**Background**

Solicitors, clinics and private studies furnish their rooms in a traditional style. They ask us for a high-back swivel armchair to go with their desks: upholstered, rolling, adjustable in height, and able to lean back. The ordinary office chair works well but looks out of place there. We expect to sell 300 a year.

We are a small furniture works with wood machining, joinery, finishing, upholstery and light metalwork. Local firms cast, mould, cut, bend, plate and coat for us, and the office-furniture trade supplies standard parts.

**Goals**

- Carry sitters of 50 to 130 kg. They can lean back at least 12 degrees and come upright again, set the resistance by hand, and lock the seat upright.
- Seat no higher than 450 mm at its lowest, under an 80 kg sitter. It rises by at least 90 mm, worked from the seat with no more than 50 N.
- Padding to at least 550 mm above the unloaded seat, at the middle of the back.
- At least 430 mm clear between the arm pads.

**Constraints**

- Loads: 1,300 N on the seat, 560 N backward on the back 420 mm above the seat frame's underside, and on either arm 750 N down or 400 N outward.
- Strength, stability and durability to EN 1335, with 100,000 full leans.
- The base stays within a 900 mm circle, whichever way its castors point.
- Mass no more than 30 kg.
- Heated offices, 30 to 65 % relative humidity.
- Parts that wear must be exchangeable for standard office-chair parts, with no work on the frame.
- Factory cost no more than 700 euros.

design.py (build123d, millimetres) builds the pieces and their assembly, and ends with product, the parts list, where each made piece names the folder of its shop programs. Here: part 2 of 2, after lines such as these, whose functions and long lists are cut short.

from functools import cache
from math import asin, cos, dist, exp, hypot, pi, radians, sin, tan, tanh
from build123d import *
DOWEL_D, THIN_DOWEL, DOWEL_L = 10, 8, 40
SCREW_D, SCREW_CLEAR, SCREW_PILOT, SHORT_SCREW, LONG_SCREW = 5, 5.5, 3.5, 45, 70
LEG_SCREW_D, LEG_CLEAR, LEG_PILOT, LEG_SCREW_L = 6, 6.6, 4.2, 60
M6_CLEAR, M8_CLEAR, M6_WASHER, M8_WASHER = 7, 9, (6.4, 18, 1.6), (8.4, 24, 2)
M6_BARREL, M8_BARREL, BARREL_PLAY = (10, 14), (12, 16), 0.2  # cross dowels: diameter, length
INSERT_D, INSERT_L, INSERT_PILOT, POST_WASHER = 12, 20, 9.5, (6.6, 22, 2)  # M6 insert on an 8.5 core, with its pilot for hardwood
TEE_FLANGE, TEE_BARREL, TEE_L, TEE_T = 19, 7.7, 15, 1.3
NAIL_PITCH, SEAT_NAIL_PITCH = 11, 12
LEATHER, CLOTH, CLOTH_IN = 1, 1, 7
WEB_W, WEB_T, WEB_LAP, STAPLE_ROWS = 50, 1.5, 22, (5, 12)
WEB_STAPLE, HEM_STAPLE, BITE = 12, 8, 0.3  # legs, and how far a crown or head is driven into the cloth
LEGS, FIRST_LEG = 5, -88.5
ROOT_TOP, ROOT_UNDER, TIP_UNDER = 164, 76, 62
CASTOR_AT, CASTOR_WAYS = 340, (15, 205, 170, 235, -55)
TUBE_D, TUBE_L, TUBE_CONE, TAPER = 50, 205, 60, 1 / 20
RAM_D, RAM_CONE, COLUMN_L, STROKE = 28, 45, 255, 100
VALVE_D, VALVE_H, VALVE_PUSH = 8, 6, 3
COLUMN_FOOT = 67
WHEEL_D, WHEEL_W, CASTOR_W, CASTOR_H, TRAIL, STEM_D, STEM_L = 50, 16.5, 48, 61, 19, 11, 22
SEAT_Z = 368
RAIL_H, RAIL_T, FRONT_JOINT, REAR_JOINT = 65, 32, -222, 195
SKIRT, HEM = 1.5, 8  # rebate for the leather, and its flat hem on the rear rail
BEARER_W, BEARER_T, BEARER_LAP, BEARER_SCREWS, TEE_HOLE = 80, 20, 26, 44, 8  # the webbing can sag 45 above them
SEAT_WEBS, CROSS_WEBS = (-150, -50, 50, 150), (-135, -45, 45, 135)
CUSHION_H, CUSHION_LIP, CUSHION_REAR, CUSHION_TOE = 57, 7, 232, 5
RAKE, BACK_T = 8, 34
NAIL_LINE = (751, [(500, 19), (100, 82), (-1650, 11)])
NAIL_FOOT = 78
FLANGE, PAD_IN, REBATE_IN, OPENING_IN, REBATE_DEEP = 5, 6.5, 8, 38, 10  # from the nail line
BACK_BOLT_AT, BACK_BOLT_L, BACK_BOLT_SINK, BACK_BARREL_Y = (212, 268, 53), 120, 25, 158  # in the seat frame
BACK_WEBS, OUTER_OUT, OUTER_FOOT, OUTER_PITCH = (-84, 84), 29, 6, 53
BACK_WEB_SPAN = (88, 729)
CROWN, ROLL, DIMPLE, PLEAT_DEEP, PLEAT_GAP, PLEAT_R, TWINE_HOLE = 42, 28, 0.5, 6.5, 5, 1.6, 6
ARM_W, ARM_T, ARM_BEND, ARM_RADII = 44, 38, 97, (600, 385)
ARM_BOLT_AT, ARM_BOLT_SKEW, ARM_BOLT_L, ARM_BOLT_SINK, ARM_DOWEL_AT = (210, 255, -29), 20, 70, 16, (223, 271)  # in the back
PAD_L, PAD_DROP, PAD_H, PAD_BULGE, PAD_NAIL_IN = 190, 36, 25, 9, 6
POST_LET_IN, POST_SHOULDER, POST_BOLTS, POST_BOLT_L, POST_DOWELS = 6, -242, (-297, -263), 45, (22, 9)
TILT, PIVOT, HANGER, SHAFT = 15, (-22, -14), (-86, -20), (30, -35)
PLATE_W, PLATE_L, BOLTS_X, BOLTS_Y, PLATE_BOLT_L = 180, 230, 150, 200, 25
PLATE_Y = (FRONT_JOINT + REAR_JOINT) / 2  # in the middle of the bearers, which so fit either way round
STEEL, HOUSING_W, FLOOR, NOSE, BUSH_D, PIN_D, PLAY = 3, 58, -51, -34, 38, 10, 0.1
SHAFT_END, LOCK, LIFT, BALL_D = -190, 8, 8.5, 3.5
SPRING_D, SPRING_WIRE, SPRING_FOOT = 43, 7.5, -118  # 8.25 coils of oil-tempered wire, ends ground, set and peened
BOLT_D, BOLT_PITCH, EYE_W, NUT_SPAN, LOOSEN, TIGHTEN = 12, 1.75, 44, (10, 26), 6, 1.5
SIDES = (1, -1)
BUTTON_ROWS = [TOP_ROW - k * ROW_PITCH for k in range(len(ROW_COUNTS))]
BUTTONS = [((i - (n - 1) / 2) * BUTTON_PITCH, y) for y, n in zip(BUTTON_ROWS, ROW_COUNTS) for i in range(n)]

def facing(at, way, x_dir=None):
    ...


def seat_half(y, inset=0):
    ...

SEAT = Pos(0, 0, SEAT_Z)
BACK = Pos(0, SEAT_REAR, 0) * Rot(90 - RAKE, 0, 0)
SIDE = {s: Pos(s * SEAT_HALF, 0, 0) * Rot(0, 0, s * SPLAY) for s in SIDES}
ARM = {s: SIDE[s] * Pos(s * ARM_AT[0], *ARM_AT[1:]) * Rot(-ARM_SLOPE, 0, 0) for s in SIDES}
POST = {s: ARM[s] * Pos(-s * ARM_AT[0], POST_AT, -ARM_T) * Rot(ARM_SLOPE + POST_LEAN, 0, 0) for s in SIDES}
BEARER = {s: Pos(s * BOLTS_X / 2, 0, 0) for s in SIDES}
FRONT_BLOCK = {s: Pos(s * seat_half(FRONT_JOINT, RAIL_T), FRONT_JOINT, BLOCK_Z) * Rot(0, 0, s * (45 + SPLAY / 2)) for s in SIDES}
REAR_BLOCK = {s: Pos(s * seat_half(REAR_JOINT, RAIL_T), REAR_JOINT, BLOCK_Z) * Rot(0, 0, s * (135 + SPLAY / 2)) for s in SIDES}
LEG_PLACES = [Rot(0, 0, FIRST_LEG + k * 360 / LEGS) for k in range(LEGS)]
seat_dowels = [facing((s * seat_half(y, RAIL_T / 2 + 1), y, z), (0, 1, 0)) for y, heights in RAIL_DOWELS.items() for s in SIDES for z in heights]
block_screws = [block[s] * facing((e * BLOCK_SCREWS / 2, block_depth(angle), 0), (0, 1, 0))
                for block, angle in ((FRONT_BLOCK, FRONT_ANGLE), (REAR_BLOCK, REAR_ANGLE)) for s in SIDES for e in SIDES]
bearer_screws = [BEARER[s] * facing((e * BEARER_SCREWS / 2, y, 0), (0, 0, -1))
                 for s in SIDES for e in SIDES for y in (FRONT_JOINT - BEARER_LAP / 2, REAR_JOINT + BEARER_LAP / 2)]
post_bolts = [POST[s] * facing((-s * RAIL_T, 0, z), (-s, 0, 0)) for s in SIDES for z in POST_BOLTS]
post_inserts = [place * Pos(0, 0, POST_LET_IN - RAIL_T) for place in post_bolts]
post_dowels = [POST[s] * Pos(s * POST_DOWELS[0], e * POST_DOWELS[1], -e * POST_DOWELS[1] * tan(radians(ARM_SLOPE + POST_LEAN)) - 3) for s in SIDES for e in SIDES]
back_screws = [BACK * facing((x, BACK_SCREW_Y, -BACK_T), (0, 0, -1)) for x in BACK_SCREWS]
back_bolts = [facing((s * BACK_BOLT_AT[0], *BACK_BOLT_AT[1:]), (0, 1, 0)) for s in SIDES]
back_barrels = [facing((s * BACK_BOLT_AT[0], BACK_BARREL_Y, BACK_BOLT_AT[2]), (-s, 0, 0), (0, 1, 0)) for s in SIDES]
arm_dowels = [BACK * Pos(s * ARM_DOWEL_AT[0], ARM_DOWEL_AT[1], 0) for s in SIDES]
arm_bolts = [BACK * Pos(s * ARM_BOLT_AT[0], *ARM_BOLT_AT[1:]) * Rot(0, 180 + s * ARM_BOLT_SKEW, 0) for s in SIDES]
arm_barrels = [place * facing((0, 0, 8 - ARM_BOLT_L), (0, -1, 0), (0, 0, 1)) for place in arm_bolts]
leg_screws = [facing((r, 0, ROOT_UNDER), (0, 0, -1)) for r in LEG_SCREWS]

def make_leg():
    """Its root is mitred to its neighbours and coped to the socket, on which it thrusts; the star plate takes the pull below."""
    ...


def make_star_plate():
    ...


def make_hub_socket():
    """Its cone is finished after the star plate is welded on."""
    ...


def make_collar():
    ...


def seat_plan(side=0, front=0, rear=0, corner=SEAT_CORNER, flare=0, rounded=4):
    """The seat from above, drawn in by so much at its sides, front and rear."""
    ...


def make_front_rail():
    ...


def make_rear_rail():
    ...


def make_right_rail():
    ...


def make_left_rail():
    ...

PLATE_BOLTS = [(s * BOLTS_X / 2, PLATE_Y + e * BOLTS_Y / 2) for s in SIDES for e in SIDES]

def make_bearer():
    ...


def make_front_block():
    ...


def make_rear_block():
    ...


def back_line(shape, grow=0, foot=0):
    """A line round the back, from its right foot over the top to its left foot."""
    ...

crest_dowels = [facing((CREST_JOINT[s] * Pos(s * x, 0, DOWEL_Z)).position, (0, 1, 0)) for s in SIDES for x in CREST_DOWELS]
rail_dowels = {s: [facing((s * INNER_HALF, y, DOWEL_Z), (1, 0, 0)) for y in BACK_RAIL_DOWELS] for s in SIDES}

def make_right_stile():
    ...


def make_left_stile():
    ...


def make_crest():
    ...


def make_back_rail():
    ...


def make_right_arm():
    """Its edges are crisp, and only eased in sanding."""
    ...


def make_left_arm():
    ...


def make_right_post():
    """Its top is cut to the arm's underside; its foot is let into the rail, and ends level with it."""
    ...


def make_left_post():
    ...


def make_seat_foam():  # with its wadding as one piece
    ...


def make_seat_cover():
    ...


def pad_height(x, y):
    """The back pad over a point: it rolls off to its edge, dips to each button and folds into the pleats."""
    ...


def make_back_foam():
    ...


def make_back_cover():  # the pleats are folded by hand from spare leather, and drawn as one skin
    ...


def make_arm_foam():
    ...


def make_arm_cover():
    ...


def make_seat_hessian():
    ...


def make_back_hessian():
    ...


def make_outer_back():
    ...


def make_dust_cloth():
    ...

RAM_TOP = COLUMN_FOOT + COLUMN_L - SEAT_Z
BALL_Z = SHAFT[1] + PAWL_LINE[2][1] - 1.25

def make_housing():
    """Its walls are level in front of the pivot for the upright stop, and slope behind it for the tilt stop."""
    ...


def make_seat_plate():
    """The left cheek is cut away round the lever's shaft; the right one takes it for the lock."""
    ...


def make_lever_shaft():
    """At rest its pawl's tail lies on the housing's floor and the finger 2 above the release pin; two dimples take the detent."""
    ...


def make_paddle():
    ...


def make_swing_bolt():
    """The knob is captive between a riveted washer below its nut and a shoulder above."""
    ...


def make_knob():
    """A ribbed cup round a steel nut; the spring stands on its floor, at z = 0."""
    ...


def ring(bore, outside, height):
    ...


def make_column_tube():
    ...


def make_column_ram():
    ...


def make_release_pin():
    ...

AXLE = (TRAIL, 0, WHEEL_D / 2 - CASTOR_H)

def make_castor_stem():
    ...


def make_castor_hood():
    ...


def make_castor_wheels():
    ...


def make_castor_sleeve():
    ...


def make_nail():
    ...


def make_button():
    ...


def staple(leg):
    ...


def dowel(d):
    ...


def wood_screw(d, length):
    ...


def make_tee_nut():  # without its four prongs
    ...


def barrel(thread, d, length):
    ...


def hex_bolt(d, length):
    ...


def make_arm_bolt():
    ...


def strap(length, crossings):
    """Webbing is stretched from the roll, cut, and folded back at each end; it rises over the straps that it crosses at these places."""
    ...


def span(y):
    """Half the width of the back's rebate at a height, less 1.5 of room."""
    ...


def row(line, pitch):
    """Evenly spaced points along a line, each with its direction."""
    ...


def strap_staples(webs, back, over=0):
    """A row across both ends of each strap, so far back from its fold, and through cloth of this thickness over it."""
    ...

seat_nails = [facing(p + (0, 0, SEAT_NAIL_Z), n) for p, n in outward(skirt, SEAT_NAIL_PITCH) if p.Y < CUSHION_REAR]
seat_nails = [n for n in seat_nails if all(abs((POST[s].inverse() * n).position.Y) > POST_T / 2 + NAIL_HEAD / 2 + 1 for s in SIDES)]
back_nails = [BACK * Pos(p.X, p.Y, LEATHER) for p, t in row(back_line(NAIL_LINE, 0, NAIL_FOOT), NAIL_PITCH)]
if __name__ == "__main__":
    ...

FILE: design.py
    rim = row(back_line(NAIL_LINE, OUTER_OUT - 7, OUTER_FOOT), OUTER_PITCH) + row(Line((-200, OUTER_FOOT + 6), (200, OUTER_FOOT + 6)), OUTER_PITCH)
    rear_nails = [BACK * facing((p.X, p.Y, BITE - BACK_T - LEATHER), (0, 0, -1)) for p, t in rim]
    reach, flank = PAD_L / 2 - PAD_NAIL_IN, ARM_W / 2 + LEATHER
    low_row = [(p.Y, PAD_NAIL_IN - PAD_DROP) for p, t in row(Line((0, -reach - 5), (0, reach + 5)), NAIL_PITCH)]
    end_rows = [(e * (reach - 1.5), PAD_NAIL_IN - PAD_DROP + k * NAIL_PITCH) for e in SIDES for k in (1, 2)]
    pad_nails = [facing((e * flank, y, z), (e, 0, 0)) for e in SIDES for y, z in low_row + end_rows]
    pad_nails += [Pos((k - 1.5) * NAIL_PITCH, e * (reach + 1.5), LEATHER) for e in SIDES for k in range(4)]
    arm_nails = [ARM[s] * nail for s in SIDES for nail in pad_nails]
    buttons = [BACK * Pos(x, y, pad_height(x, y) + LEATHER + 0.3) for x, y in BUTTONS]

    middle = sum(BACK_WEB_SPAN) / 2
    seat_web = strap(REAR_JOINT - FRONT_JOINT + 2 * WEB_LAP, CROSS_WEBS[::2])
    back_web = strap(BACK_WEB_SPAN[1] - BACK_WEB_SPAN[0], [y - middle for y in BUTTON_ROWS[::2]])
    seat_webs = [(Pos(x, PLATE_Y, RAIL_H) * Rot(0, 0, 90 + 180 * k), seat_web) for k, x in enumerate(SEAT_WEBS)]
    cross_webs = [(Pos(0, PLATE_Y + y, RAIL_H), strap(2 * round(seat_half(PLATE_Y + y, RAIL_T - WEB_LAP)), SEAT_WEBS[1 - k % 2::2])) for k, y in enumerate(CROSS_WEBS)]
    back_webs = [(BACK * Pos(x, middle, -REBATE_DEEP) * Rot(0, 0, 90), back_web) for x in BACK_WEBS]
    row_webs = [(BACK * Pos(0, y, -REBATE_DEEP), strap(2 * round(span(y)), BACK_WEBS * (k % 2))) for k, y in enumerate(BUTTON_ROWS)]
    seat_staples, back_staples = (strap_staples(webs, STAPLE_ROWS[0]) + strap_staples(webs, STAPLE_ROWS[1], CLOTH) for webs in (cross_webs + seat_webs, row_webs + back_webs))
    cross_web, row_web = ([SEAT * place * web for place, web in webs] for webs in (cross_webs, row_webs))
    hem_staples = [BACK * Pos(x, NAIL_FOOT, LEATHER - BITE) for x in range(-175, 176, 50)]
    hem_staples += [Pos(x, CUSHION_REAR + HEM / 2, RAIL_H + LEATHER - BITE) for x in range(-175, 176, 50)]
    cloth_staples = [facing(p - (0, 0, CLOTH - BITE), (0, 0, -1), t) for p, t in row(seat_plan(CLOTH_IN + 8, CLOTH_IN + 8, CLOTH_IN).wire(), 100)]

    castors = [Pos((leg * Pos(CASTOR_AT, 0, CASTOR_H)).position) * Rot(0, 0, way) for leg, way in zip(LEG_PLACES, CASTOR_WAYS)]
    wheels = [castor * facing(AXLE, (0, 1, 0)) for castor in castors]
    column, lever, knob = Pos(0, 0, COLUMN_FOOT), SEAT * Pos(0, *SHAFT), SEAT * Pos(0, HANGER[0], SPRING_FOOT)

    leg, bearer, front_block, rear_block = make_leg(), make_bearer(), make_front_block(), make_rear_block()
    arm_foam, arm_cover, nail, button = make_arm_foam(), make_arm_cover(), make_nail(), make_button()
    web_staple, hem_staple, thick_dowel, thin_dowel = staple(WEB_STAPLE), staple(HEM_STAPLE), dowel(DOWEL_D), dowel(THIN_DOWEL)
    short, long, leg_screw = wood_screw(SCREW_D, SHORT_SCREW), wood_screw(SCREW_D, LONG_SCREW), wood_screw(LEG_SCREW_D, LEG_SCREW_L)
    sleeve, stem, hood, wheel = make_castor_sleeve(), make_castor_stem(), make_castor_hood(), make_castor_wheels()
    plate_bolt, post_bolt, back_bolt, arm_bolt = hex_bolt(6, PLATE_BOLT_L), hex_bolt(6, POST_BOLT_L), hex_bolt(8, BACK_BOLT_L), make_arm_bolt()
    tee_nut, insert, back_barrel, arm_barrel = make_tee_nut(), ring(6, INSERT_D, INSERT_L), barrel(8, *M8_BARREL), barrel(6, *M6_BARREL)
    plate_washer, post_washer, washer = ring(*M6_WASHER), ring(*POST_WASHER), ring(*M8_WASHER)

    assembly = Compound(children=[
        Rot(0, 0, FIRST_LEG) * make_star_plate(),  # Star plate-1
        Pos(0, 0, 0) * make_hub_socket(),  # Hub socket-1
        *[place * leg for place in LEG_PLACES],  # Leg
        *[place * screw * leg_screw for place in LEG_PLACES for screw in leg_screws],  # Leg screw
        Pos(0, 0, ROOT_TOP) * make_collar(),  # Collar-1
        *[place * sleeve for place in castors],  # Castor sleeve
        *[place * stem for place in castors],  # Castor stem
        *[place * hood for place in castors],  # Castor hood
        *[place * wheel for place in wheels],  # Castor wheels
        column * make_column_tube(),  # Column tube-1
        column * make_column_ram(),  # Column ram-1
        column * make_release_pin(),  # Release pin-1
        SEAT * make_housing(),  # Housing-1
        SEAT * make_seat_plate(),  # Seat plate-1
        lever * make_lever_shaft(),  # Lever shaft-1
        lever * Pos(SHAFT_END, 0, 0) * make_paddle(),  # Paddle-1
        SEAT * Pos(0, SHAFT[0], BALL_Z) * Sphere(BALL_D / 2),  # Plunger ball-1
        knob * make_swing_bolt(),  # Swing bolt-1
        knob * ring(SPRING_D - 2 * SPRING_WIRE, SPRING_D, NOSE - SPRING_FOOT),  # Spring-1
        knob * make_knob(),  # Knob-1
        *[SEAT * Pos(x, y, BEARER_T) * tee_nut for x, y in PLATE_BOLTS],  # Tee nut
        *[SEAT * Pos(x, y, -STEEL - M6_WASHER[2]) * plate_washer for x, y in PLATE_BOLTS],  # Plate washer
        *[SEAT * facing((x, y, -STEEL - M6_WASHER[2]), (0, 0, -1)) * plate_bolt for x, y in PLATE_BOLTS],  # Plate bolt
        SEAT * make_front_rail(),  # Front rail-1
        SEAT * make_rear_rail(),  # Rear rail-1
        SEAT * SIDE[1] * make_right_rail(),  # Right rail-1
        SEAT * SIDE[-1] * make_left_rail(),  # Left rail-1
        *[SEAT * BEARER[s] * bearer for s in SIDES],  # Bearer
        *[SEAT * place * short for place in bearer_screws],  # Bearer screw
        *[SEAT * place * thick_dowel for place in seat_dowels],  # Seat dowel
        *[SEAT * FRONT_BLOCK[s] * front_block for s in SIDES],  # Front block
        *[SEAT * REAR_BLOCK[s] * rear_block for s in SIDES],  # Rear block
        *[SEAT * place * short for place in block_screws],  # Block screw
        cross_web[0],  # Front cross web-1
        cross_web[1],  # Second cross web-1
        cross_web[2],  # Third cross web-1
        cross_web[3],  # Rear cross web-1
        *[SEAT * place * web for place, web in seat_webs],  # Seat web

        SEAT * Pos(0, 0, RAIL_H + 2 * WEB_T) * make_seat_hessian(),  # Seat hessian-1
        *[SEAT * place * web_staple for place in seat_staples],  # Seat staple
        SEAT * make_seat_foam(),  # Seat foam-1
        SEAT * make_seat_cover(),  # Seat cover-1
        *[SEAT * place * nail for place in seat_nails],  # Seat nail
        SEAT * BACK * make_right_stile(),  # Right stile-1
        SEAT * BACK * make_left_stile(),  # Left stile-1
        SEAT * BACK * make_crest(),  # Crest-1
        SEAT * BACK * make_back_rail(),  # Back rail-1

        *[SEAT * BACK * place * thick_dowel for place in rail_dowels[1] + rail_dowels[-1] + crest_dowels],  # Back dowel
        row_web[0],  # Shoulder web-1
        row_web[1],  # Chest web-1
        row_web[2],  # Waist web-1
        row_web[3],  # Lumbar web-1
        *[SEAT * place * web for place, web in back_webs],  # Back web
        SEAT * BACK * Pos(0, 0, 2 * WEB_T - REBATE_DEEP) * make_back_hessian(),  # Back hessian-1
        *[SEAT * place * web_staple for place in back_staples],  # Back staple
        SEAT * BACK * make_back_foam(),  # Back foam-1
        SEAT * BACK * make_back_cover(),  # Back cover-1
        *[SEAT * place * button for place in buttons],  # Button
        *[SEAT * place * nail for place in back_nails],  # Back nail
        *[SEAT * place * hem_staple for place in hem_staples],  # Hem staple
        *[SEAT * place * long for place in back_screws],  # Back screw
        *[SEAT * place * Pos(0, 0, M8_BARREL[1] / 2) * back_barrel for place in back_barrels],  # Back barrel nut
        *[SEAT * place * washer for place in back_bolts],  # Back washer
        *[SEAT * place * Pos(0, 0, M8_WASHER[2]) * back_bolt for place in back_bolts],  # Back bolt
        SEAT * ARM[1] * make_right_arm(),  # Right arm-1
        SEAT * ARM[-1] * make_left_arm(),  # Left arm-1
        SEAT * POST[1] * make_right_post(),  # Right post-1
        SEAT * POST[-1] * make_left_post(),  # Left post-1
        *[SEAT * place * thin_dowel for place in post_dowels],  # Post dowel
        *[SEAT * place * Pos(0, 0, -INSERT_L) * insert for place in post_inserts],  # Post insert
        *[SEAT * place * post_washer for place in post_bolts],  # Post washer
        *[SEAT * place * Pos(0, 0, POST_WASHER[2]) * post_bolt for place in post_bolts],  # Post bolt
        *[SEAT * place * thick_dowel for place in arm_dowels],  # Arm dowel
        *[SEAT * place * Pos(0, 0, M6_BARREL[1] / 2) * arm_barrel for place in arm_barrels],  # Arm barrel nut
        *[SEAT * place * arm_bolt for place in arm_bolts],  # Arm bolt
        *[SEAT * ARM[s] * arm_foam for s in SIDES],  # Arm foam
        *[SEAT * ARM[s] * arm_cover for s in SIDES],  # Arm cover
        *[SEAT * place * nail for place in arm_nails],  # Arm nail
        SEAT * BACK * Pos(0, 0, -BACK_T - LEATHER) * make_outer_back(),  # Outer back-1
        *[SEAT * place * nail for place in rear_nails],  # Rear nail
        SEAT * Pos(0, 0, -CLOTH) * make_dust_cloth(),  # Dust cloth-1
        *[SEAT * place * hem_staple for place in cloth_staples],  # Cloth staple
    ])

    # ------------------------------------------------------------ The product

    def made(material, finish, *names, **more):
        return {name: {"folder": name.lower().replace(" ", "_"), "material": material, "finish": finish, **more} for name in names}

    def thread(male, d, pitch, low, high):
        return [{"male": male, "d": d, "pitch": pitch, "from": [0, 0, low], "to": [0, 0, high]}]

    def cross_thread(d, pitch, wide, long):
        return [{"male": False, "d": d, "pitch": pitch, "from": [-wide / 2, 0, -long / 2], "to": [wide / 2, 0, -long / 2]}]

    def bought(what, *names, **more):
        return {name: {"bought": what, **more} for name in names}

    def each(name, last, first=1):
        return [f"{name}-{k}" for k in range(first, last + 1)]

    def put(names, way=(0, 0, 1), travel=30):
        return {"put": names.split(", ") if isinstance(names, str) else names, "from": list(way), "travel": travel}

    def axis(place):
        return tuple(round(v, 5) + 0 for v in Plane(place).z_dir)

    def drive(name, places, travel, first=1):
        """Steps that drive fasteners along their own axes, parallel ones together."""
        ways = {}
        for k, place in enumerate(places, first):
            ways.setdefault(axis(place), []).append(f"{name}-{k}")
        return [put(names, way, travel) for way, names in ways.items()]

    def within(steps):
        return [name for step in steps for name in (within(step["steps"]) if "group" in step else step["put"]) if name[0] != "@"]

    def at(y, z, x=0):
        return [x, y, SEAT_Z + z]

    STAIN, GREEN, BLACK = "#b9702f varnish on beech", "#3d4d35 leather", "black paint"
    RIGHT, LEFT, FRONT, ABOVE, BELOW = (1, 0, 0), (-1, 0, 0), (0, -1, 0), (0, 0, 1), (0, 0, -1)
    FACE, BEHIND, UP_BACK = axis(BACK), axis(BACK * Rot(180, 0, 0)), axis(BACK * Rot(-90, 0, 0))
    COLUMN = "lockable gas spring column for chairs, DIN 4550 cones 50 and 28, 100 mm lift, 350 N, 130 kg"
    CASTOR = "hooded office chair castor, twin 50 mm wheels, 11 mm stem, 80 kg"
    TILT_UNIT = "centre-tilt chair mechanism, EN 1335, 150 kg, 150 x 200 holes, 28 mm cone, lift and lock lever, captive tension knob, spring 115 N/mm"
    WEBBING = "upholstery webbing off the roll, woven polypropylene, 50 wide"
    HANDS = ("Right", 1), ("Left", 2)
    CROSS, ROWS = [f"{name} cross web" for name in ("Front", "Second", "Third", "Rear")], [f"{name} web" for name in ("Shoulder", "Chest", "Waist", "Lumbar")]
    rails, tension = ["Right rail-1", "Left rail-1"], [round(360 * travel / BOLT_PITCH) for travel in (-LOOSEN, TIGHTEN)]
    tilt_unit = ["Housing-1", "Seat plate-1", "Lever shaft-1", "Paddle-1", "Plunger ball-1", "Swing bolt-1", "Spring-1", "Knob-1"]

    def weave(part, first, second, staples, way):
        """One set of straps, the other woven through it, a row of staples, the hessian, and a second row."""
        half = len(staples) // 2
        return [put([f"{name}-1" for name in first], way), {"put": second, "in_place": "threaded"}, *drive(f"{part} staple", staples[:half], 20),
                put(f"{part} hessian-1", way), *drive(f"{part} staple", staples[half:], 20, half + 1)]

    back_steps = [
        put("Back rail-1"), put(each("Back dowel", 3), RIGHT), put(each("Back dowel", 6, 4), LEFT), put("Right stile-1", RIGHT), put("Left stile-1", LEFT),
        put(each("Back dowel", 10, 7), UP_BACK, 40), put("Crest-1", UP_BACK, 60), *weave("Back", ROWS, each("Back web", 2), back_staples, FACE),
        put("Back foam-1", FACE), put("Back cover-1", FACE, 60), *drive("Back nail", back_nails, 20), put(each("Hem staple", 8), FACE, 20)]
    body_steps = [
        put("Rear rail-1"), put(each("Seat dowel", 10, 7), FRONT), put(rails, FRONT), put(each("Seat dowel", 6), FRONT), put("Front rail-1", FRONT),
        put(each("Front block", 2) + each("Rear block", 2), ABOVE, 50), *drive("Block screw", block_screws, 50), *drive("Back barrel nut", back_barrels, 30),
        put(each("Bearer", 2), BELOW), *drive("Bearer screw", bearer_screws, 50), put(each("Tee nut", 4)), *weave("Seat", CROSS, each("Seat web", 4), seat_staples, ABOVE),
        put("Seat foam-1"), put("Seat cover-1", ABOVE, 100), *drive("Seat nail", seat_nails, 20), put(each("Hem staple", 16, 9), ABOVE, 20),
        *[{"group": f"arm {k}", "steps": [put(f"{hand} post-1"), put(each("Post insert", 2 * k, 2 * k - 1), axis(post_inserts[2 * k - 1])),
                                          *[put(names, axis(post_dowels[2 * k - 1])) for names in (each("Post dowel", 2 * k, 2 * k - 1), f"{hand} arm-1")]]} for hand, k in HANDS],
        put("@arm 1", axis(SIDE[1] * Rot(0, 90, 0)), 90), put("@arm 2", axis(SIDE[-1] * Rot(0, -90, 0)), 90),
        *drive("Post washer", post_bolts, 20), *drive("Post bolt", post_bolts, 50), *drive("Arm barrel nut", arm_barrels, 30), put(each("Arm dowel", 2), BEHIND),
        {"group": "back", "steps": back_steps}, put("@back", BEHIND, 80), *drive("Back washer", back_bolts, 20), *drive("Back bolt", back_bolts, 130),
        *drive("Back screw", back_screws, 75), *drive("Arm bolt", arm_bolts, 80),
        *drive("Arm foam", ARM.values(), 30), *drive("Arm cover", ARM.values(), 70), *drive("Arm nail", arm_nails, 20),
        put("Dust cloth-1", BELOW), *drive("Cloth staple", cloth_staples, 20)]
    # On the standing chair the buttons are drawn in and knotted, and the outer back closes over the knots
    closing_steps = [put(each("Button", len(buttons)), FACE, 40), put("Outer back-1", BEHIND), *drive("Rear nail", rear_nails, 20)]
    base_steps = [
        put("Star plate-1"), put("Hub socket-1"), *[put(name) for name in each("Leg", LEGS)], put(each("Leg screw", 3 * LEGS), BELOW, 65),
        put(each("Castor sleeve", LEGS), BELOW),
        *[put([f"Castor stem-{k}", f"Castor hood-{k}", f"Castor wheels-{k}"], BELOW) for k in range(1, LEGS + 1)],
        put("Collar-1")]
    lift_steps = [put(tilt_unit), put("Column ram-1, Column tube-1, Release pin-1", BELOW, 60)]  # the tilt unit lies on the anvil and takes the column's cone

    product = {
        "name": "High-back swivel office armchair",
        "yearly": 300,
        "pieces": {
            **made("beech", STAIN, "Leg", "Collar", "Front rail", "Rear rail", "Right rail", "Left rail", "Right stile", "Left stile", "Crest", "Back rail",
                   "Right arm", "Left arm", "Right post", "Left post"),
            **made("beech", "beech", "Bearer", "Front block", "Rear block"),
            **made("leather", GREEN, "Seat cover", "Back cover", "Arm cover", "Outer back"),
            **made("foam", "#e6dcb0 foam", "Seat foam", "Back foam", "Arm foam"),
            **made("fabric", "#b89b6a fabric", "Seat hessian", "Back hessian"),
            **made("fabric", "black fabric", "Dust cloth"),
            **made("mild steel S235", BLACK, "Hub socket"),
            **made("structural steel S355", BLACK, "Star plate"),
            **bought(WEBBING, "Seat web", "Back web", *CROSS, *ROWS, material="fabric", finish="black fabric", grams=20),
            **bought(TILT_UNIT, "Housing", material="mild steel", finish=BLACK, grams=900),
            **bought(TILT_UNIT, "Seat plate", material="mild steel", finish=BLACK, grams=1350),
            **bought(TILT_UNIT, "Lever shaft", material="mild steel", finish=BLACK, grams=280),
            **bought(TILT_UNIT, "Paddle", material="pa6", finish="black plastic", grams=30),
            **bought(TILT_UNIT, "Plunger ball", material="hardened steel", finish="hardened steel", grams=0.2),
            **bought(TILT_UNIT, "Swing bolt", material="steel C45", finish="blackened steel", grams=200, threads=thread(True, BOLT_D, BOLT_PITCH, NUT_SPAN[0] - LOOSEN, NUT_SPAN[1] + TIGHTEN)),
            **bought(TILT_UNIT, "Spring", material="spring steel", finish="blackened steel", grams=300),
            **bought(TILT_UNIT, "Knob", material="steel and pa6", finish="black plastic", grams=90, threads=thread(False, BOLT_D, BOLT_PITCH, *NUT_SPAN)),
            **bought(COLUMN, "Column tube", material="mild steel", finish=BLACK, grams=695),
            **bought(COLUMN, "Column ram", material="mild steel", finish="chrome", grams=420),
            **bought(COLUMN, "Release pin", material="zinc steel", finish="zinc steel", grams=5),
            **bought(CASTOR, "Castor stem", material="zinc steel", finish="zinc steel", grams=28),
            **bought(CASTOR, "Castor hood", material="pa6", finish="black plastic", grams=28),
            **bought(CASTOR, "Castor wheels", material="pa6", finish="black plastic", grams=40),
            **bought("castor socket 11 x 23 for wood", "Castor sleeve", material="mild steel", finish="blackened steel", grams=8),
            **bought("decorative dome nail, 9.5 head, 13 long, brass plated", "Seat nail", "Back nail", "Arm nail", "Rear nail", material="brass-plated steel", finish="brass", grams=0.45),
            **bought("staple 80/12, crown 12.8 x leg 12, upholstery", "Seat staple", "Back staple", material="zinc steel", finish="zinc steel", grams=0.17),
            **bought("staple 80/8, crown 12.8 x leg 8, upholstery", "Hem staple", "Cloth staple", material="zinc steel", finish="zinc steel", grams=0.13),
            **bought("leather-covered upholstery button 15 mm", "Button", material="steel and leather", finish=GREEN, grams=1.5),
            **bought("wood dowel 10 x 40, beech, fluted", "Seat dowel", "Back dowel", "Arm dowel", material="beech", finish="beech", grams=2.1),
            **bought("wood dowel 8 x 40, beech, fluted", "Post dowel", material="beech", finish="beech", grams=1.4),
            **bought(f"WOOD {SCREW_D}x{SHORT_SCREW}", "Block screw", "Bearer screw"),
            **bought(f"WOOD {SCREW_D}x{LONG_SCREW}", "Back screw"),
            **bought(f"WOOD {LEG_SCREW_D}x{LEG_SCREW_L}", "Leg screw"),
            **bought("tee nut M6 x 15, four prongs, steel", "Tee nut", material="mild steel", finish="zinc steel", grams=4.9, threads=thread(False, 6, 1, TEE_T - TEE_L, TEE_T)),
            **bought("screw-in insert nut for wood, M6 x 20, 12 outside", "Post insert", material="zinc alloy", finish="zinc", grams=2.8,
                     threads=thread(False, 6, 1, 0, INSERT_L - 4) + thread(True, INSERT_D, -3.5, 0, INSERT_L)),
            **bought("cross dowel barrel nut M8, 12 x 16, slotted, steel", "Back barrel nut", material="mild steel S235", finish="zinc steel", grams=10.4, threads=cross_thread(8, 1.25, *M8_BARREL)),
            **bought("cross dowel barrel nut M6, 10 x 14, slotted, steel", "Arm barrel nut", material="mild steel S235", finish="zinc steel", grams=6.9, threads=cross_thread(6, 1, *M6_BARREL)),
            # All the bolts go in with thread lock
            **bought(f"furniture connector bolt M6 x {ARM_BOLT_L}, 4 mm hex socket, zinc steel", "Arm bolt", material="zinc steel", finish="zinc steel", grams=14,
                     threads=thread(True, 6, 1, -ARM_BOLT_L, 30 - ARM_BOLT_L)),
            **bought(f"ISO4017 M6x{PLATE_BOLT_L}", "Plate bolt"), **bought(f"ISO4017 M6x{POST_BOLT_L}", "Post bolt"), **bought(f"ISO4017 M8x{BACK_BOLT_L}", "Back bolt"),
            **bought("wide washer ISO 7093 M6, 18 x 1.6", "Plate washer", material="mild steel", finish="zinc steel", grams=2.8),
            **bought("washer for timber ISO 7094 M6, 22 x 2", "Post washer", material="mild steel", finish="zinc steel", grams=5.4),
            **bought("wide washer ISO 7093 M8, 24 x 2", "Back washer", material="mild steel", finish="zinc steel", grams=6.2)},
        "bodies": {
            "base": ["Star plate-1"],
            "column": ["Column ram-1", "Housing-1", "Spring-1"],
            "seat": [*within(body_steps + closing_steps), "Seat plate-1", *each("Plate bolt", 4), *each("Plate washer", 4)],
            "lever": ["Lever shaft-1", "Paddle-1"],
            "valve": ["Release pin-1"], "detent": ["Plunger ball-1"], "bolt": ["Swing bolt-1"], "knob": ["Knob-1"],
            **{f"castor {k}": [f"Castor hood-{k}"] for k in range(1, LEGS + 1)},
            **{f"wheels {k}": [f"Castor wheels-{k}"] for k in range(1, LEGS + 1)}},
        "joins": [
            ["Star plate-1", "Hub socket-1", "weld"],  # MIG, above and below
            ["Column tube-1", "Hub socket-1", "press"], ["Column ram-1", "Housing-1", "press"],  # self-locking cones that the sitter's weight drives home
            *[[f"Castor sleeve-{k}", f"Leg-{k}", "press"] for k in range(1, LEGS + 1)],  # the teeth on its rim bite into the wood
            *[[f"Castor stem-{k}", f"Castor sleeve-{k}", "press"] for k in range(1, LEGS + 1)],  # a spring ring on the stem holds it in
            *[[f"Tee nut-{k}", f"Bearer-{(k + 1) // 2}", "press"] for k in range(1, 5)],  # driven in by its prongs
            *[["Collar-1", name, "glue"] for name in each("Leg", LEGS)],
            *[[name, end, "glue"] for name in rails + each("Bearer", 2) for end in ("Front rail-1", "Rear rail-1")],
            *[[name, other, "glue"] for name, place in zip(each("Seat dowel", 10), seat_dowels)
              for other in ("Front rail-1" if place.position.Y < 0 else "Rear rail-1", rails[place.position.X < 0])],
            *[[f"{end} block-{k}", other, "glue"] for end in ("Front", "Rear") for k in (1, 2) for other in (f"{end} rail-1", rails[k - 1])],
            *[[name, other, "glue"] for hand, k in HANDS for name, others in (
                (f"{hand} stile-1", ["Crest-1", "Back rail-1", "Rear rail-1", f"{hand} arm-1", f"Arm dowel-{k}", *each("Back dowel", 3 * k, 3 * k - 2), *each("Back dowel", 6 + 2 * k, 5 + 2 * k)]),
                (f"{hand} post-1", [f"{hand} rail-1", f"{hand} arm-1", *each("Post dowel", 2 * k, 2 * k - 1)]),
                (f"{hand} arm-1", [*each("Post dowel", 2 * k, 2 * k - 1), f"Arm dowel-{k}", f"Arm foam-{k}"])) for other in others],
            *[[name, "Back rail-1" if k < 6 else "Crest-1", "glue"] for k, name in enumerate(each("Back dowel", 10))],
            ["Back rail-1", "Rear rail-1", "glue"], ["Seat foam-1", "Seat hessian-1", "glue"], ["Back foam-1", "Back hessian-1", "glue"]],
        "cables": [{"d": 1.2, "finish": "white nylon", "through": [["seat", list((SEAT * end).position), BEHIND] for end in (place, BACK * Pos(x, y, -REBATE_DEEP - 2))]}
                   for place, (x, y) in zip(buttons, BUTTONS)],  # twines, knotted behind the webbing
        "joints": [
            {"name": "column", "type": "turn-slide", "on": "base", "moves": "column", "at": [0, 0, COLUMN_FOOT + TUBE_L], "axis": ABOVE,
             "range": {"slide": [0, STROKE], "turn": [-180, 180]},  # it swivels without end
             "holds_by": ["Column ram-1", "Column tube-1"]},  # the gas behind its shut valve holds the height
            {"name": "tilt", "type": "hinge", "on": "column", "moves": "seat", "at": at(*PIVOT), "axis": LEFT, "range": [0, TILT]},
            {"name": "hanger", "type": "hinge", "on": "seat", "moves": "bolt", "at": at(*HANGER), "axis": RIGHT, "range": [-1, TILT + 1]},
            {"name": "tension", "type": "screw", "on": "bolt", "moves": "knob", "at": at(HANGER[0], SPRING_FOOT), "axis": ABOVE, "pitch": BOLT_PITCH,
             "range": tension},
            {"name": "lever", "type": "turn-slide", "on": "column", "moves": "lever", "at": at(*SHAFT), "axis": RIGHT,
             "range": {"slide": [0, LOCK], "turn": [0, LIFT]}, "holds_by": ["Plunger ball-1", "Lever shaft-1"]},
            {"name": "valve", "type": "slide", "on": "column", "moves": "valve", "at": at(0, RAM_TOP), "axis": BELOW, "range": [0, VALVE_PUSH]},
            {"name": "detent", "type": "slide", "on": "column", "moves": "detent", "at": at(SHAFT[0], BALL_Z), "axis": BELOW, "range": [0, 1]},
            *[{"name": f"castor {k}", "type": "hinge", "on": "base", "moves": f"castor {k}", "at": list(place.position), "axis": ABOVE} for k, place in enumerate(castors, 1)],
            *[{"name": f"wheels {k}", "type": "hinge", "on": f"castor {k}", "moves": f"wheels {k}", "at": list(place.position), "axis": axis(place)}
              for k, place in enumerate(wheels, 1)]],
        "stops": [{"joint": "tilt", "at": angle, "between": ["Seat plate-1", "Housing-1"]} for angle in (0, TILT)]
        + [{"joint": "tension", "at": angle, "between": ["Knob-1", "Swing bolt-1"]} for angle in tension]
        + [{"joint": joint, "at": end, "between": ["Lever shaft-1", "Housing-1"]} for joint, end in (("lever.turn", 0), ("lever.slide", 0), ("lever.slide", LOCK))]
        + [{"joint": "lever.turn", "at": LIFT, "between": ["Lever shaft-1", "Release pin-1"]}],  # the pin has bottomed in the ram
        "loops": [{"between": ["bolt", "column"], "type": "slot", "at": at(HANGER[0], NOSE), "axis": RIGHT, "along": ABOVE}],
        "followers": [{"joint": joint, "between": [name, "Lever shaft-1"], "toward": -1} for joint, name in (("valve", "Release pin-1"), ("detent", "Plunger ball-1"))],
        "springs": [{"copy": "Spring-1", "from": ["knob", at(HANGER[0], SPRING_FOOT)], "to": ["column", at(HANGER[0], NOSE)]}],

        "order": [*base_steps, {"group": "body", "steps": [*body_steps, {"group": "lift", "steps": lift_steps}, put("@lift", BELOW),
                                                           put(each("Plate washer", 4), BELOW), put(each("Plate bolt", 4), BELOW, 40)]},
                  put("@body", ABOVE, 220), *closing_steps],
        "show": [{"move": {"lever.turn": LIFT}, "seconds": 0.4}, {"move": {"column.slide": STROKE}, "seconds": 1}, {"move": {"lever.turn": 0}, "seconds": 0.3},
                 {"move": {"column.turn": 70, "castor 1": 90, "castor 2": -60, "castor 5": 60}, "seconds": 1.3}, {"move": {"tilt": TILT}, "seconds": 1}, {"move": {"tilt": 0}, "seconds": 0.8},
                 {"move": {"lever.slide": LOCK, "column.turn": 0}, "seconds": 1.2}],
        "carries": [{"on": ["Seat cover-1"], "newtons": 1300}],

        "spec": {"size": [700, None, 1200],
                 "loads": [{"on": "Back cover-1", "newtons": 560, "way": BEHIND, "at": list((SEAT * BACK * Pos(0, 420, CROWN)).position)},
                           {"on": "Right arm-1", "newtons": 750, "way": BELOW, "at": list((SEAT * ARM[1]).position)},
                           {"on": "Right arm-1", "newtons": 400, "way": RIGHT, "at": list((SEAT * ARM[1]).position)},
                           {"joint": "lever.turn", "newtons": 150}],
                 "work": [{"drive": "lever.turn", "by": "hand", "out": "valve", "travel": VALVE_PUSH, "newtons": 80}]},
    }
